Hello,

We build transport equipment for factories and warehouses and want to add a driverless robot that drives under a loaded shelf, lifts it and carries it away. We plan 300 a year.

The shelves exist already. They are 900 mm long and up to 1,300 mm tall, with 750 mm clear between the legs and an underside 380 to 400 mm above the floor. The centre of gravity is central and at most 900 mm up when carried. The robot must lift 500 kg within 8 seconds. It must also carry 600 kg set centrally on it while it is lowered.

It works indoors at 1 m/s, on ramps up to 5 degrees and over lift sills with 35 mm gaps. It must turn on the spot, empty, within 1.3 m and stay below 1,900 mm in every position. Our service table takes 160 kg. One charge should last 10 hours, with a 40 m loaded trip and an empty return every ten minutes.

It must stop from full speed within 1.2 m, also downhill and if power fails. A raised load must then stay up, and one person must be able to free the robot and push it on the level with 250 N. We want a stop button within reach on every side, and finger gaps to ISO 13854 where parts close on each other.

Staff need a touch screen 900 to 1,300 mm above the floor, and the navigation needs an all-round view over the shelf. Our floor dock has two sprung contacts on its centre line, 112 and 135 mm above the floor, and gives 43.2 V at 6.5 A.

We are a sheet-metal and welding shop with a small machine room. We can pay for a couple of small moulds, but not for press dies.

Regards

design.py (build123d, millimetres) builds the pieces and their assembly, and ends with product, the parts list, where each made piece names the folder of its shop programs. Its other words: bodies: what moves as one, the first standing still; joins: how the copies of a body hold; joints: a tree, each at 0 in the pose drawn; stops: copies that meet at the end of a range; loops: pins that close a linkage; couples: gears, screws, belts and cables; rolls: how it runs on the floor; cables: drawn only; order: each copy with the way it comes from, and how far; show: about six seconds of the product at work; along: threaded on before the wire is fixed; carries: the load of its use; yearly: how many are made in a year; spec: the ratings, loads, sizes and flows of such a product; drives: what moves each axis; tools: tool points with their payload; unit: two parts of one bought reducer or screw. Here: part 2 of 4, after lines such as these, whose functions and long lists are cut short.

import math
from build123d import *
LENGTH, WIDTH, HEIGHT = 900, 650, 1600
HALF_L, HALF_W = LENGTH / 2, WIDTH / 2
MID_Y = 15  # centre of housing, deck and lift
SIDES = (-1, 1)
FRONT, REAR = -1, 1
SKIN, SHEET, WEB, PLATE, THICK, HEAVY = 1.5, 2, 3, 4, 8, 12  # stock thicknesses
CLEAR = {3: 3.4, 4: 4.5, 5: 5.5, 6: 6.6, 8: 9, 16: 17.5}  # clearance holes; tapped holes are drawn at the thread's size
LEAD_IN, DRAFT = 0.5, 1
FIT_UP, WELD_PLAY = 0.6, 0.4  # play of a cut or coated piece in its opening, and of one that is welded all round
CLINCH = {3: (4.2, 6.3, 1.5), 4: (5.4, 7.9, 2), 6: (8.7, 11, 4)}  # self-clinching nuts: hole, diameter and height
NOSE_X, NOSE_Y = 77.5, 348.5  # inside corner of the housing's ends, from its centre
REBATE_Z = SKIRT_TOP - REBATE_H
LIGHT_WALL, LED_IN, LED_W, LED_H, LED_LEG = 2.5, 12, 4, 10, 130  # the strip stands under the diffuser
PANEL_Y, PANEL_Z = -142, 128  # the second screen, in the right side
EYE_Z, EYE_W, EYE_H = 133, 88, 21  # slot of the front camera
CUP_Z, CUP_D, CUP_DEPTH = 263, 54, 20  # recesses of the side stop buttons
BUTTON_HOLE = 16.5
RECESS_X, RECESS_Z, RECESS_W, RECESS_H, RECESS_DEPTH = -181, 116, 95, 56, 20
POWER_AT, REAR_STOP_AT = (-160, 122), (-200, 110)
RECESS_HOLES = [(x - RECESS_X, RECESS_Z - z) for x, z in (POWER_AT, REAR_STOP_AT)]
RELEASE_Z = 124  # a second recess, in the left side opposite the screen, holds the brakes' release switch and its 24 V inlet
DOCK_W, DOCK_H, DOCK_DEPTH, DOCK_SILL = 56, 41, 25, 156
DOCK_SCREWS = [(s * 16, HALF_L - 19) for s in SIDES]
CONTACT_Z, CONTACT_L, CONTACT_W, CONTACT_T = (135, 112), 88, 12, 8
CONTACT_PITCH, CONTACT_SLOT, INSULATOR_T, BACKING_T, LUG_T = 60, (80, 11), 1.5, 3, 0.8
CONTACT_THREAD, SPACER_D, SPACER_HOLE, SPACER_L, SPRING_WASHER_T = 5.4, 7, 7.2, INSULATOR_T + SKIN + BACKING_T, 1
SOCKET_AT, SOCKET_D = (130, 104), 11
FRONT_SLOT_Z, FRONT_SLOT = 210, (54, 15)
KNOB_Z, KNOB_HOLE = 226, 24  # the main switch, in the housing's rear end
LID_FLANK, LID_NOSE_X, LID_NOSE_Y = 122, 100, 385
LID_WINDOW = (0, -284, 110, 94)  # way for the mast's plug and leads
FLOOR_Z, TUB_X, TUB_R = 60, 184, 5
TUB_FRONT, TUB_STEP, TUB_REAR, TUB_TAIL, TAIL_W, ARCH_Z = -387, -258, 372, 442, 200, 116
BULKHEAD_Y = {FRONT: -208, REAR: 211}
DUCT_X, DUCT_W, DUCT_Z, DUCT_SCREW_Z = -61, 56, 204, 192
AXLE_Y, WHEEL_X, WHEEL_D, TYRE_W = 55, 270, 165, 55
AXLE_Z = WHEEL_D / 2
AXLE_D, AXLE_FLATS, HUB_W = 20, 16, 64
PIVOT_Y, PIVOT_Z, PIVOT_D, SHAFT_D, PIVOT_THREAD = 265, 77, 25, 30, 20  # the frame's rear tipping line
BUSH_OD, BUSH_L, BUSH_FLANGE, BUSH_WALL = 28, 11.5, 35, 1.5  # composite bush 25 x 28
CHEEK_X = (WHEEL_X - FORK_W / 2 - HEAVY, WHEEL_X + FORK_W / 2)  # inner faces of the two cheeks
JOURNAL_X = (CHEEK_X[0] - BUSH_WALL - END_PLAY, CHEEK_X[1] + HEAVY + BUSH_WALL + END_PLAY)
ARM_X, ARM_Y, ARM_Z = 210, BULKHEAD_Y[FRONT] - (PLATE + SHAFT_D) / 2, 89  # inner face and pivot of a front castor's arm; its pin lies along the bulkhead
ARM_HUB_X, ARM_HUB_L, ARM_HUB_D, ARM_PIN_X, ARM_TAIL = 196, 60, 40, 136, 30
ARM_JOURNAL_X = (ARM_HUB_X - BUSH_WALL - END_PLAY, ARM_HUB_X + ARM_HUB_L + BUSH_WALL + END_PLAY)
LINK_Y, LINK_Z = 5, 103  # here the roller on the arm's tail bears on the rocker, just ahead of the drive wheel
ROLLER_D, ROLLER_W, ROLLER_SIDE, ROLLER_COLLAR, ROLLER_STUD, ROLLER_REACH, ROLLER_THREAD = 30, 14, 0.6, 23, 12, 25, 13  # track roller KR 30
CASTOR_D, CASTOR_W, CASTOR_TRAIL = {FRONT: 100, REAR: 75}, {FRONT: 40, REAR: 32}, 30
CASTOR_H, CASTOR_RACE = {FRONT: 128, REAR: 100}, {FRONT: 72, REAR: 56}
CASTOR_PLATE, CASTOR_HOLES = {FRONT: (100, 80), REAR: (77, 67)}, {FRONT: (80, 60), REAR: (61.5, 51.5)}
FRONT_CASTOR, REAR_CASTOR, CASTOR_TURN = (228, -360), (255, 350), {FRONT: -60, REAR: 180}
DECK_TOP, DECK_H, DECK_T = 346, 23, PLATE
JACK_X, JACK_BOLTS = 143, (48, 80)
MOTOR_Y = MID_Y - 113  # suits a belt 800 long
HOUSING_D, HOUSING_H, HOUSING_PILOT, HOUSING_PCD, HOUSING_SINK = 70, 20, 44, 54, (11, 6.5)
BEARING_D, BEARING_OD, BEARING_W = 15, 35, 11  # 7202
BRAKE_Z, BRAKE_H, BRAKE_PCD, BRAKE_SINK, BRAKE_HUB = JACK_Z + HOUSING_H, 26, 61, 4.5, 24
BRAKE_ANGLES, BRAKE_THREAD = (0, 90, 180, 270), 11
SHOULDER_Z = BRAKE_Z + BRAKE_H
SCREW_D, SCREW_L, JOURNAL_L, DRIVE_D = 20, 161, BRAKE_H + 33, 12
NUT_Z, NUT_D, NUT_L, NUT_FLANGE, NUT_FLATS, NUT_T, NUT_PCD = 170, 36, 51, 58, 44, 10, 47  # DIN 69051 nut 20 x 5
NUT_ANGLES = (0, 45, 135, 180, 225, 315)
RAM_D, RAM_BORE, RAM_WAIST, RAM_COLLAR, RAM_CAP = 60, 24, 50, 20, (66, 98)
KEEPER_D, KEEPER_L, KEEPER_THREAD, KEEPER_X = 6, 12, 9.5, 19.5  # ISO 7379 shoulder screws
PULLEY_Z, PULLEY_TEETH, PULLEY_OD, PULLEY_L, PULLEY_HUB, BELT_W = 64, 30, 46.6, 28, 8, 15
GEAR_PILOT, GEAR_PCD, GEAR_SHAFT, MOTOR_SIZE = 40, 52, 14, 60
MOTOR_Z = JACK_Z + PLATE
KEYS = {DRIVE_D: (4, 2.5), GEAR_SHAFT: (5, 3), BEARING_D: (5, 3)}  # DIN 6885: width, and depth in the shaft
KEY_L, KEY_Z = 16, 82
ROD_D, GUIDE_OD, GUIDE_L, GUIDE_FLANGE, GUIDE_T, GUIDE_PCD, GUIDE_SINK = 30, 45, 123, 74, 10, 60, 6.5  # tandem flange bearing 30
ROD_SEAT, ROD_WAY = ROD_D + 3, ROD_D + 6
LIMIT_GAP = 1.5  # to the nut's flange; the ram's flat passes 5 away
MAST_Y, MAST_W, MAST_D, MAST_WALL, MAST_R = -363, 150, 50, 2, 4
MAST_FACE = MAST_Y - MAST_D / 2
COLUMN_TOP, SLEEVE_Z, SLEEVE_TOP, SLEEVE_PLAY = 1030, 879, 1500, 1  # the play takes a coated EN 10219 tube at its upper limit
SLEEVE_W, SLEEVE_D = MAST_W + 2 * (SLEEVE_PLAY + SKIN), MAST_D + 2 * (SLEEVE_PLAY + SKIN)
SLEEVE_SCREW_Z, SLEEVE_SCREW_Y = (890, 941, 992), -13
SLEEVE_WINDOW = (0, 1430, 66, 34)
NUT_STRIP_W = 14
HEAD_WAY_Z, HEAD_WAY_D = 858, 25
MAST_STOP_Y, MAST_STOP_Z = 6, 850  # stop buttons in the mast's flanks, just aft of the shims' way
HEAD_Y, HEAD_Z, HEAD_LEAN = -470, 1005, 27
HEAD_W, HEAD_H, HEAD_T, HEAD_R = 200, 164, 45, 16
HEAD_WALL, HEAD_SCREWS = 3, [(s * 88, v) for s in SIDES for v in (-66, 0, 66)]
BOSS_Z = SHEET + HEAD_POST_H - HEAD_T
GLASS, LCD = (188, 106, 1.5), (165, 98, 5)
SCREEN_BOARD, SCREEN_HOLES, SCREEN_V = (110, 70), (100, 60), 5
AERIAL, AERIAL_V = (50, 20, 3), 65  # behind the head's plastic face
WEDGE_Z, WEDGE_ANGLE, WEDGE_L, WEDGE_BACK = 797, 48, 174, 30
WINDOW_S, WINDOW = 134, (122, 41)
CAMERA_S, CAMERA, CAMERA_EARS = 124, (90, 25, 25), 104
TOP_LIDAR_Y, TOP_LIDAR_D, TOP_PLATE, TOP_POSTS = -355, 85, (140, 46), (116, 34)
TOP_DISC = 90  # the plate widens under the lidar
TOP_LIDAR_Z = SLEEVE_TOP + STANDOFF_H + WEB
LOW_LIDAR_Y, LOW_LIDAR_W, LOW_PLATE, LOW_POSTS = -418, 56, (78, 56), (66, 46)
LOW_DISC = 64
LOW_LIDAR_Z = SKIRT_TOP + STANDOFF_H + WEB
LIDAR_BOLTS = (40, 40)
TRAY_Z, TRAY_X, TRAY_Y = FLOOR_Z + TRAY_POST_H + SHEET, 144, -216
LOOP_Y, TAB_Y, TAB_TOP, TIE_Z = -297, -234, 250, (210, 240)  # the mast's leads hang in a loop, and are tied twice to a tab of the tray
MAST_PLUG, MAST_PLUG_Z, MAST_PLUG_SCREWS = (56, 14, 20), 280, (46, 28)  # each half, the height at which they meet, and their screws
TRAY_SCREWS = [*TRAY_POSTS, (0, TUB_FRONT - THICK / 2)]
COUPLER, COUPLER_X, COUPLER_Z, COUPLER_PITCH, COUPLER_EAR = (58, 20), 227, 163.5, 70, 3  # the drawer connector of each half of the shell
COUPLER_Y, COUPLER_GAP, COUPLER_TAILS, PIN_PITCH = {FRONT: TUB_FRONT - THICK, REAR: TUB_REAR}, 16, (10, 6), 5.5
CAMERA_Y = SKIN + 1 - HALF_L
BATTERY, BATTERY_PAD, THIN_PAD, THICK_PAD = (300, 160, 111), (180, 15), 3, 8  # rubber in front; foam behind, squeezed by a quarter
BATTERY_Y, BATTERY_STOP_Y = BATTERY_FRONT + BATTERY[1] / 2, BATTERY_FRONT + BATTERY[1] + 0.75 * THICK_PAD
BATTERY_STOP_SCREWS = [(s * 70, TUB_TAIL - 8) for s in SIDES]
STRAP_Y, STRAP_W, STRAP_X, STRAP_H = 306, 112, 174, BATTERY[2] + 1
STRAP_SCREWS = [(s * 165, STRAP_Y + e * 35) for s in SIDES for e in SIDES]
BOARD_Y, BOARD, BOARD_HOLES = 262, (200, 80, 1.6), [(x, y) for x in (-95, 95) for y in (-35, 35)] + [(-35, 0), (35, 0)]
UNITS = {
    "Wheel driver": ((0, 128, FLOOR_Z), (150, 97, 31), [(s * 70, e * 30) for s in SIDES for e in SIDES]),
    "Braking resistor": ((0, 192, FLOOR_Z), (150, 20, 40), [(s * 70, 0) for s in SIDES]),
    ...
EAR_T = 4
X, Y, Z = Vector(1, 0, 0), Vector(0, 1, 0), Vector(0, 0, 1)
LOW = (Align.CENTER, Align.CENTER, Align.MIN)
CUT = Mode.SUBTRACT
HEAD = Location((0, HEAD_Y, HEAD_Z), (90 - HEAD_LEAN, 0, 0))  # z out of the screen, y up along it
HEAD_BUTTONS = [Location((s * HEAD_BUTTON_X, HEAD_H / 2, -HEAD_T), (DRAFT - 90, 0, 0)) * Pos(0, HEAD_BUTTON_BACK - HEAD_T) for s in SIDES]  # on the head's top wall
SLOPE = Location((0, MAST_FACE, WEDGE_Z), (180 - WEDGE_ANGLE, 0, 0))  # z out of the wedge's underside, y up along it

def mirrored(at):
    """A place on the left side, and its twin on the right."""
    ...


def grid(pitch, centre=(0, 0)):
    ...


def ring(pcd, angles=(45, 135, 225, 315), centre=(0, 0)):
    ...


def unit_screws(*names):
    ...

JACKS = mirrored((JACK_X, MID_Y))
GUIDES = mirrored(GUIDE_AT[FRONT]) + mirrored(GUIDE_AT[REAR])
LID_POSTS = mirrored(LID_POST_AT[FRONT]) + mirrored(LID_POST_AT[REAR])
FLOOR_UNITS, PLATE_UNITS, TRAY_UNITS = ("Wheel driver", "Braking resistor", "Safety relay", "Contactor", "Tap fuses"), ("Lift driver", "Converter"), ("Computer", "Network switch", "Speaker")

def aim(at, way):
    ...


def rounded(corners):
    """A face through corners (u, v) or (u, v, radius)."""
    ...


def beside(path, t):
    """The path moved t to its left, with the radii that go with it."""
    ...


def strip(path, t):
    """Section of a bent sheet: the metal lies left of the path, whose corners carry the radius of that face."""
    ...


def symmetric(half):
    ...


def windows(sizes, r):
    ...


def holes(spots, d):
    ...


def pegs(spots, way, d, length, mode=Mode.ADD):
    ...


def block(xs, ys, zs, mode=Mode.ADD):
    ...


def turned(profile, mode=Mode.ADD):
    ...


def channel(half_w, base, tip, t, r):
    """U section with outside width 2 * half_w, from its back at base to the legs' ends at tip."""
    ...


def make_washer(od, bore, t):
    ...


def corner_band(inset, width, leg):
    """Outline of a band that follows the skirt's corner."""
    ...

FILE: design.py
def make_dock_bracket():
    y = HALF_L - SKIN
    with BuildPart() as bracket:
        extrude(Plane.YZ * strip([(y, DOCK_SILL - 9), (y, REBATE_Z, 2 * SKIN), (y - DOCK_DEPTH - 3, REBATE_Z)], SKIN), DOCK_W / 2 + 5, both=True)
        pegs([(x, y, REBATE_Z) for x, y in DOCK_SCREWS], -Z, CLEAR[3], SKIN, CUT)
    return bracket.part


def make_recess():
    """Tray behind the skirt, open towards +z."""
    w, h = RECESS_W / 2 + SKIN, RECESS_H / 2 + SKIN
    with BuildPart() as recess:
        extrude(Plane.XZ * channel(w, -SKIN, RECESS_DEPTH - SKIN, SKIN, SKIN), h - 2 * SKIN - 0.5, both=True)
        extrude(Plane.YZ * channel(h, -SKIN, RECESS_DEPTH - SKIN, SKIN, SKIN), w - 2 * SKIN - 0.5, both=True)
        pegs([(u, v, 0) for u, v in RECESS_HOLES], -Z, BUTTON_HOLE, SKIN, CUT)
    return recess.part


def make_cup_wall():
    return make_washer(CUP_D + 2 * SKIN, CUP_D, CUP_DEPTH - SKIN)


def make_cup_floor():
    return make_washer(CUP_D + 2 * SKIN, BUTTON_HOLE, SKIN)


def make_panel_frame():
    with BuildPart() as frame:
        with BuildSketch():
            RectangleRounded(GLASS[0] + 20, GLASS[1] + 10, 5)
            windows([(0, 0, LCD[0] + 2, LCD[1] + 2)], 1)
        extrude(amount=SKIN)
    return frame.part


def make_contact():
    with BuildPart() as contact:
        with BuildSketch():
            SlotOverall(CONTACT_L, CONTACT_W)
        extrude(amount=CONTACT_T)
        fillet(contact.edges().group_by(Axis.Z)[-1], 3)
        pegs([(s * CONTACT_PITCH / 2, 0, 0) for s in SIDES], Z, 4, CONTACT_THREAD, CUT)
    return contact.part


def make_insulator():
    with BuildPart() as insulator:
        with BuildSketch():
            SlotOverall(CONTACT_L + 4, CONTACT_W + 4)
        extrude(amount=INSULATOR_T)
        with BuildSketch():
            SlotOverall(*CONTACT_SLOT)
        extrude(amount=0.2 - SKIN)
        with Locations(*[(s * CONTACT_PITCH / 2, 0) for s in SIDES]):
            Hole(SPACER_HOLE / 2)
    return insulator.part


def make_contact_backing():
    pitch = CONTACT_Z[0] - CONTACT_Z[1]
    with BuildPart() as backing:
        with BuildSketch():
            RectangleRounded(CONTACT_PITCH + 15, pitch + 22, 5)
            holes(grid((CONTACT_PITCH, pitch)), SPACER_HOLE)
        extrude(amount=BACKING_T)
    return backing.part


def make_lid():
    with BuildPart() as lid:
        with BuildSketch():
            add(symmetric([(LID_NOSE_X, MID_Y - LID_NOSE_Y, 5), (HALF_W, MID_Y - LID_FLANK, 5), (HALF_W, MID_Y + LID_FLANK, 5), (LID_NOSE_X, MID_Y + LID_NOSE_Y, 5)]))
            windows([LID_WINDOW], 13)
            holes(JACKS, RAM_WAIST + 6)
            holes(GUIDES, ROD_WAY)
            holes(LID_POSTS, CLEAR[5])
        extrude(amount=WEB)
    return lid.part


def make_lidar_plate(size, posts, disc, centre):
    """A bar on four standoffs, which bulges under the lidar."""
    with BuildPart() as plate:
        with BuildSketch():
            RectangleRounded(*size, 5)
            with Locations((0, centre)):
                Circle(disc / 2)
            holes(grid(posts) + grid(LIDAR_BOLTS, (0, centre)), CLEAR[3])
        extrude(amount=WEB)
    return plate.part


def make_low_lidar_plate():
    return make_lidar_plate(LOW_PLATE, LOW_POSTS, LOW_DISC, 0)


def make_top_lidar_plate():
    return make_lidar_plate(TOP_PLATE, TOP_POSTS, TOP_DISC, TOP_LIDAR_Y - MAST_Y)


# ---- Mast, about its own axis, with the product's heights


def sleeve_screws(out):
    """Place and direction of the nine screws, out from the column's faces."""
    return [(at, way) for z in SLEEVE_SCREW_Z for at, way in (((-MAST_W / 2 - out, SLEEVE_SCREW_Y, z), -X), ((MAST_W / 2 + out, SLEEVE_SCREW_Y, z), X), ((0, MAST_D / 2 + out, z), Y))]


def make_column():
    with BuildPart() as column:
        with BuildSketch(Plane.XY.offset(DECK_TOP)):
            RectangleRounded(MAST_W, MAST_D, MAST_R)
            RectangleRounded(MAST_W - 2 * MAST_WALL, MAST_D - 2 * MAST_WALL, MAST_R - MAST_WALL, mode=CUT)
        extrude(amount=COLUMN_TOP - DECK_TOP)
        for at, way in sleeve_screws(0):
            pegs([at], -way, CLEAR[4], MAST_WALL, CUT)
        pegs([(0, -MAST_D / 2, HEAD_WAY_Z)], Y, HEAD_WAY_D, MAST_WALL, CUT)
        pegs([(-MAST_W / 2, MAST_STOP_Y, MAST_STOP_Z)], X, BUTTON_HOLE, MAST_W, CUT)
    return column.part


def make_nut_strip():
    """It hangs inside the column from a weld at the top"""
    with BuildPart() as nuts:
        with BuildSketch():
            add(symmetric([(NUT_STRIP_W / 2, SLEEVE_Z, 3), (NUT_STRIP_W / 2, COLUMN_TOP)]))
            holes([(0, z) for z in SLEEVE_SCREW_Z], 4)
        extrude(amount=PLATE)
    return nuts.part


def make_shim():
    """It fills the sleeve's play under a row of screws; 0.5 and 1.5 thick ones suit tubes at their limits"""
    with BuildPart() as shim:
        with BuildSketch():
            add(symmetric([(NUT_STRIP_W / 2, SLEEVE_Z), (NUT_STRIP_W / 2, SLEEVE_SCREW_Z[-1] + 12, 5)]))
            holes([(0, z) for z in SLEEVE_SCREW_Z], CLEAR[5])
        extrude(amount=SLEEVE_PLAY)
    return shim.part


def make_sleeve():
    with BuildPart() as sleeve:
        extrude(Plane.XY.offset(SLEEVE_Z) * channel(SLEEVE_W / 2, -SLEEVE_D / 2, SLEEVE_D / 2, SKIN, SKIN), SLEEVE_TOP - WEB - SLEEVE_Z)
        pegs([(-SLEEVE_W / 2, SLEEVE_SCREW_Y, z) for z in SLEEVE_SCREW_Z], X, CLEAR[4], SLEEVE_W, CUT)
    return sleeve.part


def make_sleeve_back():
    with BuildPart() as back:
        with BuildSketch():
            add(symmetric([(SLEEVE_W / 2 - SKIN, SLEEVE_Z), (SLEEVE_W / 2 - SKIN, SLEEVE_TOP - WEB)]))
            windows([SLEEVE_WINDOW], 3)
            holes([(0, z) for z in SLEEVE_SCREW_Z], CLEAR[4])
        extrude(amount=SKIN)
    return back.part


def make_sleeve_cap():
    with BuildPart() as cap:
        with BuildSketch():
            add(symmetric([(SLEEVE_W / 2, -SLEEVE_D / 2, 2 * SKIN), (SLEEVE_W / 2, SLEEVE_D / 2)]))
            holes(grid(TOP_POSTS), 3)
        extrude(amount=WEB)
    return cap.part


def on_slope(location, v, n):
    """Distance along the wedge's underside, and height out of it, of a point in another frame."""
    p = (SLOPE.inverse() * location * Pos(0, v, n)).position
    return p.Y, p.Z


WEDGE_TOP = HEAD_Z - (HEAD_Y - MAST_FACE + WEDGE_BACK + HEAD_T / math.cos(math.radians(HEAD_LEAN))) / math.tan(math.radians(HEAD_LEAN))  # where the wedge's back meets the head


def make_wedge():
    """Folded about its underside; the cheeks fit the column, leave room for the sleeve and carry the head."""
    start, upright = 2 * SKIN * math.tan(math.radians(WEDGE_ANGLE)), Location((0, 0, 0), (90, 0, 0))
    with BuildPart() as wedge:
        extrude(Plane.XZ.offset(-WEDGE_L) * channel(MAST_W / 2, 0, -HEAD_H, SKIN, SKIN), WEDGE_L + HEAD_H)
        with BuildSketch(Plane.YZ):
            add(rounded([(start, 0), (WEDGE_L, 0), (WEDGE_L, -2.4 * SKIN), on_slope(HEAD, -HEAD_H / 2 - 0.3, -HEAD_T), on_slope(upright, WEDGE_TOP, WEDGE_BACK - MAST_FACE),
                         on_slope(upright, SLEEVE_Z - 1, WEDGE_BACK - MAST_FACE), on_slope(upright, SLEEVE_Z - 1, -MAST_FACE), (start, -2 * SKIN)]))
        extrude(amount=MAST_W, both=True, mode=Mode.INTERSECT)
        block((5 - MAST_W / 2, MAST_W / 2 - 5), (start / 2, start), (-SKIN, 0))  # lip that meets the column
        with BuildSketch():
            with Locations((0, CAMERA_S)):
                SlotOverall(CAMERA[0] - 8, 16)
            with Locations(*mirrored((CAMERA_EARS / 2, CAMERA_S))):
                Circle(CLEAR[3] / 2)
        extrude(amount=-SKIN, mode=CUT)
    return wedge.part


def make_wedge_back():
    y, z = MAST_FACE - WEDGE_BACK, SLEEVE_Z - 1
    with BuildPart() as back:
        extrude(Plane.YZ * strip([(MAST_FACE, z), (y, z, SKIN), (y, WEDGE_TOP - 3)], SKIN), MAST_W / 2 - SKIN, both=True)
    return back.part


def make_camera_window():
    with BuildPart() as window:
        with BuildSketch():
            RectangleRounded(*WINDOW, 4)
            holes(mirrored((CAMERA_EARS / 2, CAMERA_S - WINDOW_S)), CLEAR[3])
        extrude(amount=SKIN)
    return window.part


def make_head_plate():
    inset = HEAD_WALL + 0.5
    with BuildPart() as plate:
        with BuildSketch():
            RectangleRounded(HEAD_W - 2 * inset, HEAD_H - 2 * inset, HEAD_R - inset)
            windows([(0, -HEAD_H / 2, 126, 84)], 6)  # the camera goes in here
            holes(HEAD_SCREWS, CLEAR[3])
            holes(grid(SCREEN_HOLES, (0, SCREEN_V)), 4.2)
        extrude(amount=SHEET)
    return plate.part


def head_outside():
    """Its face lies at z = 0, with a rebate for the glass."""
    with BuildPart() as outside:
        with BuildSketch(Plane.XY.offset(-HEAD_T)):
            RectangleRounded(HEAD_W, HEAD_H, HEAD_R)
        extrude(amount=HEAD_T, taper=DRAFT)
        fillet(outside.edges().group_by(Axis.Z)[-1], 3)
        with BuildSketch():
            RectangleRounded(GLASS[0] + FIT_UP, GLASS[1] + FIT_UP, 5.3)
        extrude(amount=-GLASS[2], mode=CUT)
    return outside.part


def head_moulding():
    outside, reach = head_outside(), -BOSS_Z - HEAD_WALL
    with BuildPart() as shell:
        add(outside)
        with BuildSketch(Plane.XY.offset(-HEAD_T)):
            RectangleRounded(HEAD_W - 2 * HEAD_WALL, HEAD_H - 2 * HEAD_WALL, HEAD_R - HEAD_WALL)
        extrude(amount=HEAD_T - HEAD_WALL, taper=DRAFT, mode=CUT)
        with BuildSketch():
            RectangleRounded(LCD[0] + 2, LCD[1] + 2, 1)
        extrude(amount=-HEAD_WALL, mode=CUT)
        with Locations(*[(x, v, BOSS_Z) for x, v in HEAD_SCREWS]):  # bosses for M3 inserts
            Cone(3.9, 4.05, reach, align=LOW)
            Cone(2.02, 1.92, reach, align=LOW, mode=CUT)
    return shell.part


def make_head_shell():
    moulding = head_moulding()
    with BuildPart() as shell:
        add(moulding)
        with Locations(*HEAD_BUTTONS):
            Cylinder(BUTTON_HOLE / 2, 4 * HEAD_WALL, mode=CUT)
    return shell.part


# ---- Trays and board


def make_tray():
    """Its front flange holds the camera behind the skirt's slot."""
    under, front = TRAY_Z - SHEET, CAMERA_Y + 4
    with BuildPart() as tray:
        with BuildSketch(Plane.XY.offset(under)):
            add(symmetric([(TRAY_X, front + 20, 10), (TRAY_X, TRAY_Y, 6), (34, TRAY_Y, 3), (34, TAB_Y - 6, 1.5), (30, TAB_Y - 6, 1.5), (30, TAB_Y - SHEET)]))
            holes(TRAY_SCREWS, CLEAR[4])
            holes(unit_screws(*TRAY_UNITS), CLINCH[4][0])
            holes(ring(24, range(0, 360, 60), UNITS["Speaker"][0]) + [UNITS["Speaker"][0][:2]], 7)
        extrude(amount=SHEET)
        extrude(Plane.YZ * strip([(front, EYE_Z + 20), (front, under, 2 * SHEET), (front + 20, under)], SHEET), 70, both=True)
        extrude(Plane.YZ * strip([(TAB_Y - SHEET, under), (TAB_Y + SHEET, under, 2 * SHEET), (TAB_Y + SHEET, TAB_TOP)], SHEET), 30, both=True)
        with BuildSketch(Plane.XZ.offset(-TAB_Y)):  # slots for cable ties
            with Locations(*[p for z in TIE_Z for p in mirrored((20, z))]):
                SlotOverall(8, 3, rotation=90)
        extrude(amount=-SHEET, mode=CUT)
        with BuildSketch(Plane.XZ.offset(-front)):
            with Locations((0, EYE_Z)):
                SlotOverall(CAMERA[0] + 1, CAMERA[1] + 1)
            with Locations(*mirrored((CAMERA_EARS / 2, EYE_Z))):
                Circle(CLEAR[3] / 2)
        extrude(amount=-SHEET, mode=CUT)
    return tray.part


def make_duct():
    """It carries the leads from one bulkhead to the other."""
    front, rear = BULKHEAD_Y[FRONT] + PLATE / 2, BULKHEAD_Y[REAR] - PLATE / 2
    with BuildPart() as duct:
        extrude(Plane.YZ * strip([(rear, DUCT_SCREW_Z - 7), (rear, DUCT_Z + SHEET, 2 * SHEET), (front, DUCT_Z + SHEET, 2 * SHEET), (front, DUCT_SCREW_Z - 7)], SHEET), DUCT_W / 2 - 2 * SHEET, both=True)
        extrude(Plane.XZ.offset(10 - rear) * channel(DUCT_W / 2, DUCT_Z, DUCT_Z + 14, SHEET, SHEET), rear - front - 20)
        pegs([(s * 16, front, DUCT_SCREW_Z) for s in SIDES], Y, CLINCH[4][0], rear - front, CUT)
        with BuildSketch(Plane.XY.offset(DUCT_Z)):  # slots for cable ties
            with Locations((0, (front + rear) / 2)):
                with GridLocations(24, 110, 2, 4):
                    SlotOverall(10, 3, rotation=90)
        extrude(amount=SHEET, mode=CUT)
    return duct.part


def make_battery_strap():
    """The battery slides in under it; it stays in place, with the power board and the main switch."""
    x, top = BATTERY[0] / 2 + 1, STRAP_H
    with BuildPart() as strap:
        path = [(-STRAP_X, 0), (-x, 0, 2 * SHEET), (-x, top, SHEET), (x, top, SHEET), (x, 0, 2 * SHEET), (STRAP_X, 0)]
        extrude(Plane.XZ * strip(path, SHEET), STRAP_W / 2, both=True)
        block((-BOARD[0] / 2 - 4, BOARD[0] / 2 + 4), (BOARD_Y - BOARD[1] / 2 - 3 - STRAP_Y, 0), (top, top + SHEET))
        pegs([(u, v - STRAP_Y, 0) for u, v in STRAP_SCREWS], Z, CLEAR[4], SHEET, CUT)
        pegs([(u, v + BOARD_Y - STRAP_Y, top) for u, v in BOARD_HOLES], Z, 4.2, SHEET, CUT)
        pegs([(u, v - STRAP_Y, top) for u, v in unit_screws("Breaker")], Z, 4, SHEET, CUT)
    return strap.part


def make_battery_stop():
    """An angle behind the battery; with its two screws out, the battery slides free."""
    with BuildPart() as angle:
        extrude(Plane.YZ * strip([(BATTERY_STOP_Y, 22), (BATTERY_STOP_Y, 0, 2 * SHEET), (TUB_TAIL, 0)], SHEET), TAIL_W / 2, both=True)
        pegs([(x, y, 0) for x, y in BATTERY_STOP_SCREWS], Z, CLEAR[4], SHEET, CUT)
    return angle.part


def make_power_board():
    with BuildPart() as board:
        with BuildSketch():
            Rectangle(*BOARD[:2])
            holes(BOARD_HOLES, 3.2)
        extrude(amount=BOARD[2])
    return board.part


# ---- Bought parts

PITCH = {3: 0.5, 4: 0.7, 5: 0.8, 6: 1, 8: 1.25, 16: 2}
CAP_HEAD = {3: 5.5, 4: 7, 5: 8.5, 6: 10, 8: 13, 16: 24}
BUTTON_HEAD = {3: 5.7, 4: 7.6, 5: 9.5, 6: 10.5, 8: 14}
LUG_HOLE, LUG_RING, LUG_NECK, LUG_BARREL = 4.3, 8.5, 7.8, 4


def make_screw(name):
    """A screw by its standard's name, with the face that bears at z = 0."""
    standard, size = name.split()
    d, length = map(float, size.strip("M").split("x"))
    r, tip = d / 2, min(0.12 * d, 0.6)
    shank = [(0, -length), (r - tip, -length), (r, tip - length)]
    if standard == "ISO4762":
        top, head = d, [(r, 0), (CAP_HEAD[d] / 2, 0), (CAP_HEAD[d] / 2, 0.9 * d), (0.45 * CAP_HEAD[d], d)]
    elif standard == "ISO7380":
        top, head = 0.55 * d, [(r, 0), (BUTTON_HEAD[d] / 2, 0), (BUTTON_HEAD[d] / 2, 0.3 * d, 0.3 * d), (0.42 * d, 0.55 * d)]
    elif standard == "ISO10642":
        top, head = 0, [(r, -0.62 * d), (1.12 * d, 0)]
    elif standard == "TAPPING":
        top, head, shank = 0.8 * d, [(r, 0), (0.95 * d, 0), (0.95 * d, 0.8 * d, 0.4 * d)], [(0, -length), (0.3, -length), (r, 0.8 * d - length)]
    else:
        top, head = 0, [(r, 0)]
    with BuildPart() as screw:
        turned([*shank, *head, (0, top)])
        with BuildSketch(Plane.XY.offset(top)):
            RegularPolygon((0.45 if standard == "ISO4762" else 0.3) * d, 6)
        extrude(amount=-0.4 * d, mode=CUT)
    return screw.part


def make_nut(d, af, h):
    with BuildPart() as nut:
        with BuildSketch():
            RegularPolygon(af / 2, 6, major_radius=False)
            holes([(0, 0)], d)
        extrude(amount=h)
    return nut.part


def make_clinch_nut(d):
    hole, across, h = CLINCH[d]
    with BuildPart() as nut:
        turned([(d / 2, -0.9), (hole / 2, -0.9), (hole / 2, 0), (across / 2, 0), (across / 2, h), (d / 2, h)])
    return nut.part


def make_clinch_stud(d, length):
    with BuildPart() as bolt:
        turned([(0, 0), (d / 2, 0), (d / 2, length - LEAD_IN), (d / 2 - LEAD_IN, length), (0, length)])
    return bolt.part


def make_insert():
    with BuildPart() as insert:
        turned([(1.5, -6), (2, -6), (2, 0), (1.5, 0)])
    return insert.part


def make_ring_terminal():
    """The lead leaves along +x."""
    with BuildPart() as terminal:
        with BuildSketch():
            Circle(LUG_RING / 2)
            with Locations((LUG_NECK / 2 - 0.1, 0)):
                Rectangle(LUG_NECK - 0.2, 0.85 * LUG_BARREL)
            holes([(0, 0)], LUG_HOLE)
        extrude(amount=LUG_T)
        with BuildSketch(Plane.YZ.offset(LUG_NECK - 0.8)):
            with Locations((0, LUG_BARREL / 2)):
                Circle(LUG_BARREL / 2)
                Circle(LUG_BARREL / 2 - LUG_T, mode=CUT)
        extrude(amount=4.8)
    return terminal.part


def make_terminal_sleeve():
    with BuildPart() as sleeve:
        with BuildSketch(Plane.YZ.offset(LUG_NECK)):
            with Locations((0, LUG_BARREL / 2)):
                Circle(4.9 / 2)
                Circle(LUG_BARREL / 2 + 0.03, mode=CUT)
        extrude(amount=10.5)
        fillet(sleeve.edges().filter_by(GeomType.CIRCLE).group_by(Axis.X)[-1].sort_by(SortBy.RADIUS)[-1], 0.2)
    return sleeve.part


def make_column_grommet():
    bore, od, flange = 19, 31, 2
    with BuildPart() as grommet:
        with Locations((0, 0, flange / 2), (0, 0, -MAST_WALL - flange / 2)):
            Cylinder(od / 2, flange)
        fillet(grommet.edges(), 0.4 * flange)
        pegs([(0, 0, 0)], -Z, HEAD_WAY_D, MAST_WALL)
        Hole(bore / 2)
        fillet([e for e in grommet.edges().filter_by(GeomType.CIRCLE) if abs(e.radius - bore / 2) < 0.01], 0.2 * flange)
    return grommet.part


def make_standoff(d, af, h, stud):
    with BuildPart() as standoff:
        with BuildSketch():
            RegularPolygon(af / 2, 6, major_radius=False)
        extrude(amount=h)
        pegs([(0, 0, 0)], -Z, d, stud)
        pegs([(0, 0, h)], -Z, d, min(h - 1, 2 * d), CUT)
    return standoff.part


def make_roller_stud():
    """Its collar bears on z = 0; the needles are not drawn"""
    r, collar, top = ROLLER_STUD / 2, ROLLER_COLLAR / 2, ROLLER_W + 2 * ROLLER_SIDE
    with BuildPart() as bolt:
        turned([(0, -ROLLER_REACH), (r - 1, -ROLLER_REACH), (r, 1 - ROLLER_REACH), (r, 0), (collar, 0), (collar, top), (0, top)])
        with BuildSketch(Plane.XY.offset(top)):
            RegularPolygon(3, 6, major_radius=False)
        extrude(amount=-6, mode=CUT)
    return bolt.part


def make_roller():
    r, bore, top = ROLLER_D / 2, ROLLER_COLLAR / 2, ROLLER_SIDE + ROLLER_W
    with BuildPart() as roller:
        turned([(bore, ROLLER_SIDE), (r, ROLLER_SIDE, 1), (r, top, 1), (bore, top)])
    return roller.part


def make_pivot_bush():
    r, out = PIVOT_D / 2, (BUSH_OD + 0.05) / 2  # press fit in H7
    with BuildPart() as bush:
        turned([(r, BUSH_WALL - BUSH_L), (out - 0.3, BUSH_WALL - BUSH_L), (out, BUSH_WALL - BUSH_L + 0.8), (out, 0), (BUSH_FLANGE / 2, 0), (BUSH_FLANGE / 2, BUSH_WALL), (r, BUSH_WALL)])
    return bush.part


# The hub motor lies along z, with its lead at -z
RIM_R, SHELL_R, MAGNET_R, STATOR_R, YOKE_R, STACK, STACK_Z, SLOTS, POLES = 72, 66, 61.5, 58, 40, 14, -17.5, 27, 30
ROOT_R, COVER_PCD = YOKE_R + 5, 130
SUN, PLANET, PINION = 27, 50, 14  # teeth of module 1: the rotor's sun, and the two steps of each planet
RING_GEAR = SUN + PLANET + PINION
HUB_RATIO = PLANET / SUN * RING_GEAR / PINION
HUB_BEARING_Z, HUB_BEARING_OD, HUB_BEARING_W = 18, 42, 12
AXLE_ENDS = (-48, 46)


def make_hub_stator():
    with BuildPart() as stator:
        with BuildSketch(Plane.XY.offset(STACK_Z)):
            Circle(ROOT_R)
            with PolarLocations((YOKE_R + STATOR_R) / 2, SLOTS):
                Rectangle(STATOR_R - YOKE_R - 2, 5)
            with PolarLocations(STATOR_R - 1, SLOTS):
                Rectangle(2, 10)
            Circle(YOKE_R, mode=CUT)
        extrude(amount=STACK)
        pegs([(0, 0, STACK_Z)], Z, 2 * YOKE_R + 2, 2)
        pegs([(0, 0, -HUB_BEARING_Z)], Z, 26, 2)
        pegs([(0, 0, AXLE_ENDS[0])], Z, AXLE_D, AXLE_ENDS[1] - AXLE_ENDS[0])
        for s in SIDES:
            for e in SIDES:
                block((-AXLE_D, AXLE_D), (s * AXLE_FLATS / 2, s * AXLE_D), (e * HUB_W / 2, e * HUB_W), CUT)
        pegs([(0, 0, AXLE_ENDS[0] + 6)], Z, 9, -AXLE_ENDS[0] - 10, CUT)
    return stator.part


def make_hub_winding():
    top = STACK_Z + STACK
    with BuildPart() as winding:
        with Locations((0, 0, STACK_Z + STACK / 2)):
            with PolarLocations(ROOT_R + 5.5, SLOTS):
                Box(10, 10, STACK + 7)
                Box(10, 5, STACK, mode=CUT)
        turned([(ROOT_R + 1, top + 2), (ROOT_R + 4, top + 2), (ROOT_R + 4, top + 4), (ROOT_R + 1, top + 4)])
    return winding.part


def make_hub_encoder():
    inner, outer = ROOT_R - 11, ROOT_R - 1
    with BuildPart() as encoder:
        revolve(Plane.XZ * rounded([(inner, STACK_Z), (outer, STACK_Z), (outer, STACK_Z - 1.6), (inner, STACK_Z - 1.6)]), Axis.Z, 110)
    return encoder.part


def make_hub_brake():
    """3.5 N m, in the stator's bore; without current its springs clamp the rotor's disc, which is not drawn"""
    with BuildPart() as brake:
        turned([(AXLE_D / 2, STACK_Z + 2), (YOKE_R - 1, STACK_Z + 2), (YOKE_R - 1, 0.8), (AXLE_D / 2, 0.8)])
    return brake.part


def make_hub_rotor():
    """The magnets' bell with the sun gear; teeth are drawn as their pitch circles"""
    bore, rim = AXLE_D / 2 + 0.05, SHELL_R - 1.5
    with BuildPart() as rotor:
        turned([(bore, 1), (MAGNET_R, 1), (MAGNET_R, STACK_Z), (rim, STACK_Z), (rim, 3.5), (SUN / 2, 3.5), (SUN / 2, 10.3), (bore, 10.3)])
    return rotor.part

def make_hub_gears():
    """The carrier, fixed on the axle, as one piece with its three stepped planets"""
    spots = ring(SUN + PLANET, (0, 120, 240))
    with BuildPart() as gears:
        turned([(AXLE_D / 2, 10.5), (43, 10.5), (43, 13), (13, 13), (13, HUB_BEARING_Z), (AXLE_D / 2, HUB_BEARING_Z)])
        pegs([(x, y, 4.5) for x, y in spots], Z, PLANET - 0.2, 6)
        pegs([(x, y, 4.5) for x, y in spots], Z, PINION - 0.2, 17.5)
    return gears.part


def make_hub_magnets():
    with BuildPart() as magnets:
        with BuildSketch(Plane.XY.offset(STACK_Z)):
            Circle(MAGNET_R)
            Circle(STATOR_R + 1, mode=CUT)
            with PolarLocations(STATOR_R + 1.5, POLES):
                Rectangle(3, 1.5, mode=CUT)
        extrude(amount=STACK)
    return magnets.part


def hub_side(e):
    """Section of the shell's web or of the cover, round its bearing."""
    seat, out = HUB_BEARING_OD / 2, HUB_BEARING_Z + HUB_BEARING_W
    return [(r, e * z) for r, z in ((RIM_R, TYRE_W / 2 - 1), (34, TYRE_W / 2 - 1), (27, out + 1.5), (15, out + 1.5), (15, out), (seat, out), (seat, HUB_BEARING_Z), (26, HUB_BEARING_Z), (29, 22.5))]


def make_hub_shell():
    with BuildPart() as shell:
        turned([*hub_side(1), (RING_GEAR / 2, 22.5), (RING_GEAR / 2, 13.5), (51, 13.5), (51, 22.5), (SHELL_R, 22.5), (SHELL_R, -22.5), (RIM_R, -22.5)])
    return shell.part


def make_hub_cover():
    with BuildPart() as cover:
        turned([*hub_side(-1), (RIM_R, -22.5)])
        pegs([(x, y, 1 - TYRE_W / 2) for x, y in ring(COVER_PCD, range(0, 360, 60))], -Z, 7, 2.2)
    return cover.part


def make_hub_bearing():
    return make_washer(HUB_BEARING_OD, AXLE_D + 0.06, HUB_BEARING_W)


def make_tyre():
    with BuildPart() as tyre:
        turned([(RIM_R, -TYRE_W / 2), (WHEEL_D / 2, -TYRE_W / 2, 6), (WHEEL_D / 2, TYRE_W / 2, 6), (RIM_R, TYRE_W / 2)])
    return tyre.part


CASTOR_AXLE = {end: CASTOR_D[end] / 2 - CASTOR_H[end] for end in (FRONT, REAR)}  # below the plate's top; the wheel trails at +y


def make_castor_top(end):
    race = CASTOR_RACE[end] / 2
    with BuildPart() as top:
        with BuildSketch():
            RectangleRounded(*CASTOR_PLATE[end], 7)
            holes(grid(CASTOR_HOLES[end]), 8.5)
        extrude(amount=-PLATE)
        turned([(0, -4), (race - 4, -4), (race - 1, -9), (6, -9), (6, -18.2), (11, -18.2), (9, -21), (0, -21)])
    return top.part


def make_castor_fork(end):
    legs, axle = CASTOR_W[end] / 2 + 2, CASTOR_AXLE[end]
    with BuildPart() as fork:
        with BuildSketch(Plane.YZ):
            add(rounded([(-25, -14), (-25, -22, 4), (CASTOR_TRAIL - 6, axle - 12, 8), (CASTOR_TRAIL + 12, axle - 10, 8), (25, -14)]))
        extrude(amount=legs + PLATE, both=True)
        block((-legs, legs), (-CASTOR_H[end], CASTOR_H[end]), (-18, -CASTOR_H[end]), CUT)
        pegs([(0, 0, -9.1)], -Z, CASTOR_RACE[end], 5)
        pegs([(0, 0, 0)], -Z, 12.2, 20, CUT)
        pegs([(-legs - 5, CASTOR_TRAIL, axle)], X, 10, 2 * legs + 10)
    return fork.part


def make_castor_wheel(end):
    r, w = CASTOR_D[end] / 2, CASTOR_W[end] / 2
    half = [(5.05, w + 1.8), (11, w + 1.8), (11, w - 3), (r - 11, w - 3), (r - 10, w), (r, w, 5)]
    with BuildPart() as wheel:
        turned(half + [(c[0], -c[1], *c[2:]) for c in half[::-1]])
    return wheel.part


def keyway(d, z):
    width, depth = KEYS[d]
    with BuildSketch(Plane.YZ.offset(d / 2 - depth)) as slot:
        with Locations((0, z)):
            SlotOverall(KEY_L, width, rotation=90)
    extrude(slot.sketch, d, mode=CUT)


def make_key(d):
    width, depth = KEYS[d]
    with BuildPart() as key:
        with BuildSketch(Plane.YZ.offset(d / 2 - depth)):
            SlotOverall(KEY_L, width, rotation=90)
        extrude(amount=width)
    return key.part


def make_ball_screw():
    """Its shoulder lies at z = 0, over the journal for brake and bearings, the lock nut's thread and the keyed drive end; the ball track is not drawn"""
    r, j, e, end = SCREW_D / 2, BEARING_D / 2, DRIVE_D / 2, PULLEY_Z - SHOULDER_Z
    with BuildPart() as screw:
        turned([(0, end), (e - LEAD_IN, end), (e, end + LEAD_IN), (e, -JOURNAL_L - 1), (j - LEAD_IN, -JOURNAL_L - 1), (j, -JOURNAL_L - LEAD_IN), (j, 0), (r, 0), (r, SCREW_L - 1), (r - 1, SCREW_L), (0, SCREW_L)])
        keyway(DRIVE_D, KEY_Z - SHOULDER_Z)
        keyway(BEARING_D, -BRAKE_H / 2)
    return screw.part


def make_ball_nut():
    with BuildPart() as nut:
        with BuildSketch():
            Circle(NUT_FLANGE / 2)
            Rectangle(NUT_FLANGE, NUT_FLATS, mode=Mode.INTERSECT)
            holes(ring(NUT_PCD, NUT_ANGLES), CLEAR[6])
        extrude(amount=-NUT_T)
        Cylinder(NUT_D / 2 - 0.02, NUT_L - NUT_T, align=LOW)
        chamfer(nut.edges().sort_by(Axis.Z)[-1], 0.8)
        Hole(SCREW_D / 2 + 0.1)
    return nut.part


def make_bearing_ring(inner):
    return make_washer(BRAKE_HUB + 0.4, BEARING_D, BEARING_W) if inner else make_washer(BEARING_OD, BRAKE_HUB + 0.6, BEARING_W)


def make_screw_brake():
    """Flange, armature and coil as one piece round the disc"""
    r, bore = HOUSING_D / 2, BRAKE_HUB / 2 + 0.5
    with BuildPart() as brake:
        turned([(15, 0), (r, 0), (r, BRAKE_H), (bore, BRAKE_H), (bore, 7.1), (26.5, 7.1), (26.5, 3.9), (15, 3.9)])
        with Locations(*[(x, y, BRAKE_H) for x, y in ring(BRAKE_PCD, BRAKE_ANGLES)]):
            CounterBoreHole(CLEAR[4] / 2, 3.75, BRAKE_SINK)
    return brake.part


def make_brake_hub():
    """Keyed to the ball screw, and clamped between its shoulder and the bearings."""
    (width, depth), bore, r = KEYS[BEARING_D], BEARING_D / 2, BRAKE_HUB / 2
    with BuildPart() as hub:
        turned([(bore, 0), (r, 0), (r, 4), (26, 4), (26, 7), (r, 7), (r, BRAKE_H), (bore + 0.3, BRAKE_H), (bore, BRAKE_H - 0.3)])
        block((0, bore - depth + width + 0.2), (-width / 2, width / 2), (0, BRAKE_H), CUT)
    return hub.part


def make_keeper_screw():
    r, top = KEEPER_D / 2, KEEPER_L + 4.5
    with BuildPart() as screw:
        turned([(0, -KEEPER_THREAD), (2, -KEEPER_THREAD), (2.5, 0.5 - KEEPER_THREAD), (2.5, 0), (r, 0), (r, KEEPER_L), (5, KEEPER_L), (5, top), (0, top)])
        with BuildSketch(Plane.XY.offset(top)):
            RegularPolygon(1.5, 6, major_radius=False)
        extrude(amount=-2.5, mode=CUT)
    return screw.part


def make_lock_nut():
    with BuildPart() as nut:
        turned([(BEARING_D / 2, 0), (10.5, 0), (12.5, -2), (12.5, -9), (BEARING_D / 2, -9)])
        with PolarLocations(12.5, 4):
            Box(4, 4, 20, mode=CUT)
    return nut.part


def make_pulley(bore):
    width, depth = KEYS[bore]
    teeth = PULLEY_L - PULLEY_HUB
    with BuildPart() as pulley:
        with BuildSketch():
            Circle(PULLEY_OD / 2)
            with PolarLocations(PULLEY_OD / 2 - 0.6, PULLEY_TEETH):
                Circle(1.55, mode=CUT)
        extrude(amount=teeth)
        pegs([(0, 0, 0), (0, 0, teeth - 1.5)], Z, 51, 1.5)
        Cylinder(16.5, PULLEY_L, align=LOW)
        Hole(bore / 2)
        block((0, bore / 2 - depth + width + 0.2), (-width / 2, width / 2), (0, PULLEY_L), CUT)
        pegs([(0, 0, PULLEY_L - PULLEY_HUB / 2)], Y, 5, 17, CUT)
    return pulley.part


def make_belt():
    """One belt round the motor's pulley and both screws'; its teeth are not drawn"""
    centres = [JACKS[0], (0, MOTOR_Y), JACKS[1]]
    with BuildPart() as belt:
        with BuildSketch():
            for r, mode in ((PULLEY_OD / 2 + 1.8, Mode.ADD), (PULLEY_OD / 2 + 0.02, CUT)):
                add(rounded([(x, y, r) for x, y, _ in beside([*centres, *centres[:2]][::-1], r)[1:-1]]), mode=mode)
        extrude(amount=BELT_W)
    return belt.part


def make_lift_motor():
    """Gearbox, motor and encoder above the flange at z = 0; two sockets look to the rear."""
    with BuildPart() as motor:
        Cylinder(MOTOR_SIZE / 2, 44, align=LOW)
        for z0, z1, size in ((44, 56, MOTOR_SIZE), (56, 124, MOTOR_SIZE - 2), (124, 146, MOTOR_SIZE - 6)):
            with BuildSketch(Plane.XY.offset(z0)):
                RectangleRounded(size, size, 7)
            extrude(amount=z1 - z0)
        pegs([(0, 0, 0)], -Z, GEAR_PILOT, 3)
        pegs([(0, 0, -3)], Z, GEAR_SHAFT + 0.1, 33, CUT)
        pegs([(0, 0, 18)], Z, 40.2, 12, CUT)
        pegs([(x, y, 0) for x, y in ring(GEAR_PCD)], Z, 5, 10, CUT)
        pegs([(-12, 20, 112), (0, 20, 135)], Y, 16, 26)
    return motor.part


def make_lift_motor_shaft():
    with BuildPart() as shaft:
        turned([(0, -40), (GEAR_SHAFT / 2 - LEAD_IN, -40), (GEAR_SHAFT / 2, LEAD_IN - 40), (GEAR_SHAFT / 2, 18.1), (20, 18.1), (20, 29.9), (0, 29.9)])
        keyway(GEAR_SHAFT, KEY_Z - MOTOR_Z)
    return shaft.part


def make_guide_bush():
    r, bore = GUIDE_OD / 2 - 0.01, ROD_D / 2 + 0.04
    with BuildPart() as bush:
        turned([(bore, GUIDE_T - GUIDE_L), (r - 1, GUIDE_T - GUIDE_L), (r, GUIDE_T - GUIDE_L + 1), (r, 0), (GUIDE_FLANGE / 2, 0), (GUIDE_FLANGE / 2, GUIDE_T), (bore, GUIDE_T)])
        with Locations(*[(x, y, GUIDE_T) for x, y in ring(GUIDE_PCD)]):
            CounterBoreHole(CLEAR[6] / 2, 5.5, GUIDE_SINK, GUIDE_T)
    return bush.part


LIMIT_REACH = TUB_X - JACK_X - NUT_FLANGE / 2 - LIMIT_GAP


def make_limit_switch():
    with BuildPart() as switch:
        turned([(0, -LIMIT_REACH), (6, -LIMIT_REACH), (6, 26), (4, 26), (4, 32), (0, 32)])
    return switch.part


def make_unit(name, plugs=()):
    """A cased unit on two ears, with the sockets of its leads: (x, y, width, depth) on its top."""
    centre, (w, d, h), screws = UNITS[name]
    across = max(abs(x) for x, _ in screws) > w / 2 - 8
    case = (w - 22, d) if across else (w, d - 22)
    with BuildPart() as unit:
        with BuildSketch():
            RectangleRounded(w, d, 3)
            holes(screws, CLEAR[4])
        extrude(amount=EAR_T)
        with BuildSketch():
            RectangleRounded(*case, min(case) / 2 - 0.5 if name in ("Contactor", "Speaker") else 3)
        extrude(amount=h)
        if name in ("Computer", "Converter"):  # cooling fins
            with Locations((0, -case[1] / 4, h)):
                with GridLocations(7, 0, int(case[0] / 7) - 1, 1):
                    Box(4, case[1] / 2 + 2, 16, mode=CUT)
        if name == "Breaker":  # its knob stands in the hole of the housing's rear end
            face, z = MID_Y + NOSE_Y + SKIN + 1 - centre[1], KNOB_Z - centre[2]
            pegs([(0, 0, z)], Y, KNOB_HOLE - 2, face)
            block((-2.5, 2.5), (face, face + 6), (z - 10, z + 10))
        for x, y, u, v in plugs:
            block((x - u / 2, x + u / 2), (y - v / 2, y + v / 2), (h - 1, h + PLUG_H))
    return unit.part


def make_battery():
    """Its sockets and its folding handle face the rear."""
    w, d, h = BATTERY
    with BuildPart() as battery:
        Box(w, d, h, align=LOW)
        fillet(battery.edges().filter_by(Axis.Y), 4)
        for x in BATTERY_PLUGS.values():
            block((x - 7, x + 7), (0, d / 2 + PLUG_H), (BATTERY_PLUG_Z - FLOOR_Z - 7, BATTERY_PLUG_Z - FLOOR_Z + 7))
        extrude(Plane.XZ.offset(-d / 2) * Pos(15, 0) * channel(55, 45, 90, 8, 6), -8)
    return battery.part


BUTTON_DEPTH = 28


def make_button_body(bezel, rise):
    """Barrel M16 x 1 with its contacts behind the panel, and a bezel in front."""
    with BuildPart() as body:
        turned([(0, -BUTTON_DEPTH), (7.5, -BUTTON_DEPTH), (7.5, -14), (8, -14), (8, 0), (bezel / 2, 0), (bezel / 2, rise, 1), (0, rise)])
    return body.part


def make_button_cap(d, base, rise):
    with BuildPart() as cap:
        turned([(0, base), (6, base), (6, base + 2), (d / 2, base + 2, 1), (d / 2, rise, (rise - base) / 2.5), (0, rise)])
    return cap.part


def make_release_knob():
    with BuildPart() as knob:
        pegs([(0, 0, 3)], Z, 16, 4)
        with BuildSketch(Plane.XY.offset(7)):
            SlotOverall(20, 6, rotation=90)
        extrude(amount=10)
        fillet(knob.edges().group_by(Axis.Z)[-1], 1)
    return knob.part


INLET_BACK, INLET_NUT = 12, (16, 18, 2)


def make_release_inlet():
    """GX16 panel socket with two pins; its flange bears on z = 0, behind the panel"""
    with BuildPart() as inlet:
        turned([(0, -7.5), (8, -7.5), (8, -2.5), (9.5, -2.5), (9.5, 0), (8, 0), (8, 11.5), (6.6, 11.5), (6.6, 1), (0, 1)])
        pegs(mirrored((3.8, 0, -INLET_BACK)), Z, 2, 21.5)
    return inlet.part


def make_socket():
    with BuildPart() as socket:
        turned([(0, -18), (SOCKET_D / 2, -18), (SOCKET_D / 2, 0), (6.5, 0), (6.5, 1), (3, 1), (3, -9), (1, -9), (1, -1), (0, -1)])
    return socket.part


def make_snap_in(size, rim, depth, bore=None):
    """A panel part that snaps into a slot: a rim in front, a barb behind the sheet."""
    with BuildPart() as part:
        for z0, z1, grow in ((-depth, 0, 0), (0, 1, rim), (-SKIN - 1.5, -SKIN, 0.5)):
            with BuildSketch(Plane.XY.offset(z0)):
                SlotOverall(size[0] + 2 * grow, size[1] + 2 * grow) if size[0] > size[1] else Circle(size[0] / 2 + grow)
            extrude(amount=z1 - z0)
        if bore:
            Hole(bore / 2)
    return part.part


def make_camera():
    """It looks along +z from z = 0."""
    with BuildPart() as camera:
        with BuildSketch():
            SlotOverall(*CAMERA[:2])
        extrude(amount=-CAMERA[2])
        with BuildSketch():
            SlotOverall(CAMERA_EARS + 10, 10)
            holes(mirrored((CAMERA_EARS / 2, 0)), 3)
        extrude(amount=-4)
        pegs([(x, 0, 0) for x in (-28, 0, 28)], -Z, 11, 1.5, CUT)
    return camera.part


def make_dock_sensor():
    with BuildPart() as sensor:
        block((-DOCK_W / 2, DOCK_W / 2), (HALF_L - DOCK_DEPTH, HALF_L), (0, DOCK_H))
        pegs([(x, y, 0) for x, y in DOCK_SCREWS], Z, 3, 7, CUT)
    return sensor.part


def make_led_strip():
    with BuildPart() as led:
        extrude(corner_band(LED_IN - LED_W / 2, LED_W, LED_LEG), LED_H)
    return led.part


def make_low_lidar():
    """Its cover is screwed down at four sunk corners, and its cap has a raised rim."""
    base, top, corners = 35, 80, grid((LOW_LIDAR_W - 12, LOW_LIDAR_W - 12))
    with BuildPart() as lidar:
        with BuildSketch():
            RectangleRounded(LOW_LIDAR_W, LOW_LIDAR_W, 5)
        extrude(amount=base)
        fillet(lidar.edges().group_by(Axis.Z)[-1], 1)
        turned([(0, base), (25, base), (23, base + 3), (20, top, 2), (17, top), (16, top - 1), (0, top - 1)])
        pegs([(x, y, base) for x, y in corners], -Z, 8, 5, CUT)
        pegs([(x, y, base - 5) for x, y in corners], Z, CAP_HEAD[3], 3)
        pegs([(0, 0, FRONT_SLOT_Z - LOW_LIDAR_Z)], Y, 12, LOW_LIDAR_W / 2 + 14)
        pegs([(x, y, 0) for x, y in grid(LIDAR_BOLTS)], Z, 3, 8, CUT)
    return lidar.part


TOP_LIDAR_BAND, TOP_PLUG_Z, TOP_PLUG_Y = (44, 83), 13, 132


def make_top_lidar():
    r, (low, high), top = TOP_LIDAR_D / 2, TOP_LIDAR_BAND, HEIGHT - TOP_LIDAR_Z
    with BuildPart() as lidar:
        turned([(0, 0), (r, 0), (r, low), (r - 3, low), (r - 3, high), (r, high), (r, top, 2), (0, top)])
        with BuildSketch(Plane.XZ):
            with Locations((0, TOP_PLUG_Z)):
                RectangleRounded(44, 2 * TOP_PLUG_Z, 6)
        extrude(amount=-r - 26)
        fillet(lidar.edges().group_by(Axis.Y)[-1], 3)
        for s in SIDES:  # round caps on both sides of the plug's housing
            pegs([(0, r + 11, TOP_PLUG_Z)], X * s, 20, 25)
        for d, reach in ((18, 92), (12, 114), (9, TOP_PLUG_Y)):  # plug and its ribbed boot
            pegs([(0, 0, TOP_PLUG_Z)], Y, d, reach)
        pegs([(0, y, TOP_PLUG_Z) for y in range(95, 114, 5)], Y, 15, 3)
        pegs([(x, y, 0) for x, y in grid(LIDAR_BOLTS)], Z, 3, 8, CUT)
    return lidar.part


def make_top_lidar_window():
    return make_washer(TOP_LIDAR_D, TOP_LIDAR_D - 6, TOP_LIDAR_BAND[1] - TOP_LIDAR_BAND[0])


def make_screen():
    with BuildPart() as screen:
        with BuildSketch():
            RectangleRounded(*GLASS[:2], 5)
        extrude(amount=-GLASS[2])
        Box(LCD[0], LCD[1], LCD[2] + GLASS[2], align=(Align.CENTER, Align.CENTER, Align.MAX))
    return screen.part


def make_screen_board():
    with BuildPart() as board:
        with BuildSketch():
            RectangleRounded(*SCREEN_BOARD, 3)
            holes(grid(SCREEN_HOLES), 3.2)
        extrude(amount=1.6)
        block((-40, -10), (-12, 18), (0, 9))
        block((-20, 20), (-35, -20), (0, 12))
        block((34, 46), (-20, -10), (0, 4))
        block((2, 22), (-4, 4), (0, 5))
    return board.part


def make_thin_battery_pad():
    """Stuck along the pivot shaft"""
    r, angle = SHAFT_D / 2, round(math.degrees(2 * BATTERY_PAD[1] / SHAFT_D))
    with BuildPart() as pad:
        with BuildSketch(Plane.XZ.rotated((0, 0, -angle / 2))):
            with Locations((r + THIN_PAD / 2, 0)):
                Rectangle(THIN_PAD, BATTERY_PAD[0])
        revolve(axis=Axis.Z, revolution_arc=angle)
    return pad.part


def make_thick_battery_pad():
    """As it is before the battery squeezes it"""
    with BuildPart() as pad:
        Box(*BATTERY_PAD, THICK_PAD, align=LOW)
    return pad.part


def make_aerial():
    with BuildPart() as aerial:
        Box(*AERIAL, align=LOW)
    return aerial.part


def make_coupler(plug):
    """Half a drawer connector, with its flange on z = 0; the plug's insert floats, and the socket's mouth leads it in."""
    w, h = COUPLER
    with BuildPart() as half:
        with BuildSketch():
            RectangleRounded(COUPLER_PITCH + 10, h + 4, 3)
            holes(mirrored((COUPLER_PITCH / 2, 0)), CLEAR[3])
        extrude(amount=COUPLER_EAR)
        with BuildSketch():
            RectangleRounded(w, h, 3)
        extrude(amount=-COUPLER_TAILS[plug])
        with BuildSketch(Plane.XY.offset(COUPLER_EAR)):
            if plug:
                RectangleRounded(w - 5.4, h - 5.4, 2.8)
            else:
                RectangleRounded(w, h, 5)
                RectangleRounded(w - 5, h - 5, 3, mode=CUT)
        extrude(amount=COUPLER_GAP - 2 * COUPLER_EAR - 1)
        tip = half.faces().sort_by(Axis.Z)[-1]
        chamfer((tip.outer_wire() if plug else tip.inner_wires()[0]).edges(), 1.5)
    return half.part


def make_mast_socket():
    w, d, h = MAST_PLUG
    with BuildPart() as half:
        Box(w, d, h, align=LOW)
        Box(36.4, 8.4, 8.5, align=LOW, mode=CUT)
        pegs([(x, -d / 2, z) for x, z in grid(MAST_PLUG_SCREWS) if z > 0], Y, CLEAR[3], d, CUT)
    return half.part


def make_mast_plug():
    """Its hood grips the leads of the loop."""
    w, d, h = MAST_PLUG
    with BuildPart() as half:
        block((-w / 2, w / 2), (-d / 2, d / 2), (-h, 0))
        Box(36, 8, 8, align=LOW)
        chamfer(half.edges().group_by(Axis.Z)[-1], 1)
        pegs([(x, -d / 2, z) for x, z in grid(MAST_PLUG_SCREWS) if z < 0], Y, CLEAR[3], d, CUT)
    return half.part


# Sockets of the cased units, from each one's centre: x, y, width, depth
PLUG_H = 10
BATTERY_PLUG_Z, BATTERY_PLUGS = 134, {"plus": -52, "minus": -68, "signal": -84, "charge": -100}
PLUGS = {
    "Wheel driver": {"right": (-50, -41, 20, 12), "left": (50, -41, 20, 12), "minus": (-22, 24, 12, 12), "plus": (50, 34, 12, 12), "minus out": (-30, -16, 10, 10), "plus out": (-16, -16, 10, 10),
                     "CAN": (0, -16, 10, 10), "return": (24, -16, 10, 10), "resistor": (20, 36, 10, 10), "safety": (-54, 22, 12, 10)},
    "Braking resistor": {"in": (20, 0, 10, 10)},
    "Safety relay": {"board": (0, 35, 20, 12), "wheels": (0, 7, 20, 12), "lift": (0, -30, 20, 12)},
    "Breaker": {"in": (-12, 0, 12, 12), "out": (16, -8, 12, 12), "converter": (2, -14, 10, 10)},
    "Contactor": {"in": (0, -16, 12, 12), "out": (0, 14, 12, 12), "control": (14, 0, 8, 10)},
    "Tap fuses": {"pack": (-7, -7, 8, 8), "bus": (-7, 7, 8, 8), "out": (7, 0, 8, 12)},
    "Lift driver": {"minus": (12, 26, 10, 10), "plus": (26, 26, 10, 10), "CAN": (42, 26, 10, 10), "board": (42, 12, 10, 10), "motor": (30, -24, 14, 12), "encoder": (42, -6, 10, 10),
                    "low": (-38, -24, 8, 8), "high": (-24, -24, 8, 8), "safety": (-20, 26, 12, 10), "brake": (-4, 26, 8, 8)},
    "Converter": {"plus": (-24, 24, 10, 10), "minus": (-10, 24, 10, 10), "out": (14, 24, 12, 10)},
    "Computer": {"power": (-3, 44, 10, 10), "board": (11, 44, 10, 10), "side screen": (25, 44, 12, 10), "head camera": (41, 44, 12, 10), "camera": (41, 22, 12, 10), "network": (56, 10, 14, 12),
                 "speaker": (-23, 44, 8, 8)},
    "Network switch": {"computer": (-39, 10, 14, 12), "low lidar": (30, 34, 14, 12), "top lidar": (-23, 34, 14, 12), "screen": (-7, 34, 14, 12), "power": (9, 48, 10, 10)},
    "Speaker": {"in": (0, 0, 8, 8)},
}

# ---- Places

FLIP = Rot(180, 0, 0)
UPRIGHT = Rot(90, 0, 0)  # a flat piece drawn in x and z; its thickness runs towards -y
SIDEWAYS = Location(Plane.YZ)  # a flat piece drawn in y and z; its thickness runs towards +x
CORNERS = [(s, e) for e in (FRONT, REAR) for s in SIDES]
CHEEKS = [x if s > 0 else -x - HEAVY for s in SIDES for x in CHEEK_X]
PIVOTS = [aim((0, y, z), X * s) for y, z in ((PIVOT_Y, PIVOT_Z), (ARM_Y, ARM_Z)) for s in SIDES]  # the rockers', then the arms'
PIVOT_ENDS = [pivot * Pos(0, 0, x) for pivot, x in zip(PIVOTS, 2 * [JOURNAL_X[1]] + 2 * [ARM_JOURNAL_X[1]])]
BUSH_FACES = 2 * [(CHEEK_X[0], CHEEK_X[1] + HEAVY)] + 2 * [(ARM_HUB_X, ARM_HUB_X + ARM_HUB_L)]
PIVOT_BUSHES = [pivot * place for pivot, (inner, outer) in zip(PIVOTS, BUSH_FACES) for place in (Pos(0, 0, inner) * FLIP, Pos(0, 0, outer))]
ROLLERS = [aim((s * (ARM_X + HEAVY), LINK_Y, LINK_Z), X * s) for s in SIDES]
WHEELS = [Location((s * WHEEL_X, AXLE_Y, AXLE_Z), (0, s * 90, 90)) for s in SIDES]
CASTORS = [(x, y) for castor in (FRONT_CASTOR, REAR_CASTOR) for x, y in mirrored(castor)]
CASTOR_TOPS, FORKS = ([Location((x, y, CASTOR_H[e]), (0, 0, turn[e])) for (x, y), (_, e) in zip(CASTORS, CORNERS)] for turn in ({FRONT: 90, REAR: 0}, CASTOR_TURN))
CASTOR_AXLES = [fork * Location((0, CASTOR_TRAIL, CASTOR_AXLE[e]), (0, 90, 0)) for fork, (_, e) in zip(FORKS, CORNERS)]
PULLEYS = [*JACKS, (0, MOTOR_Y)]
MAST = Pos(0, MAST_Y, 0)
RECESS_Y = HALF_L - RECESS_DEPTH
STOPS = [aim((s * (HALF_W - CUP_DEPTH), MID_Y, CUP_Z), X * s) for s in SIDES] + [aim((REAR_STOP_AT[0], RECESS_Y, REAR_STOP_AT[1]), Y), HEAD * HEAD_BUTTONS[0]]
MAST_STOPS = [aim((s * MAST_W / 2, MAST_Y + MAST_STOP_Y, MAST_STOP_Z), X * s) for s in SIDES]
START = HEAD * HEAD_BUTTONS[1]
POWER = aim((POWER_AT[0], RECESS_Y, POWER_AT[1]), Y)
RELEASE_RECESS = Pos(HALF_W - RECESS_DEPTH, PANEL_Y, RELEASE_Z) * SIDEWAYS
INLET, RELEASE = (RELEASE_RECESS * Pos(u, v) for u, v in RECESS_HOLES)
BUTTON_NUTS = [place * Pos(0, 0, -wall - 5) for place, wall in zip([*STOPS, START, POWER, RELEASE, *MAST_STOPS], (SKIN, SKIN, SKIN, HEAD_WALL, HEAD_WALL, SKIN, SKIN, MAST_WALL, MAST_WALL))]
CAMERAS = [Pos(0, CAMERA_Y, EYE_Z) * UPRIGHT, SLOPE * Pos(0, CAMERA_S, -SKIN)]
SIDE_SCREEN = Plane((-HALF_W, PANEL_Y, PANEL_Z), -Y, -X).location
AERIALS = [HEAD * Pos(0, e * AERIAL_V, -HEAD_WALL) * FLIP for e in SIDES]
SHELL_SOCKETS = {e: Plane((COUPLER_X, y, COUPLER_Z), -X * e, Y * e).location for e, y in COUPLER_Y.items()}
SHELL_PLUGS = {e: place * Location((0, 0, COUPLER_GAP), (0, 180, 0)) for e, place in SHELL_SOCKETS.items()}
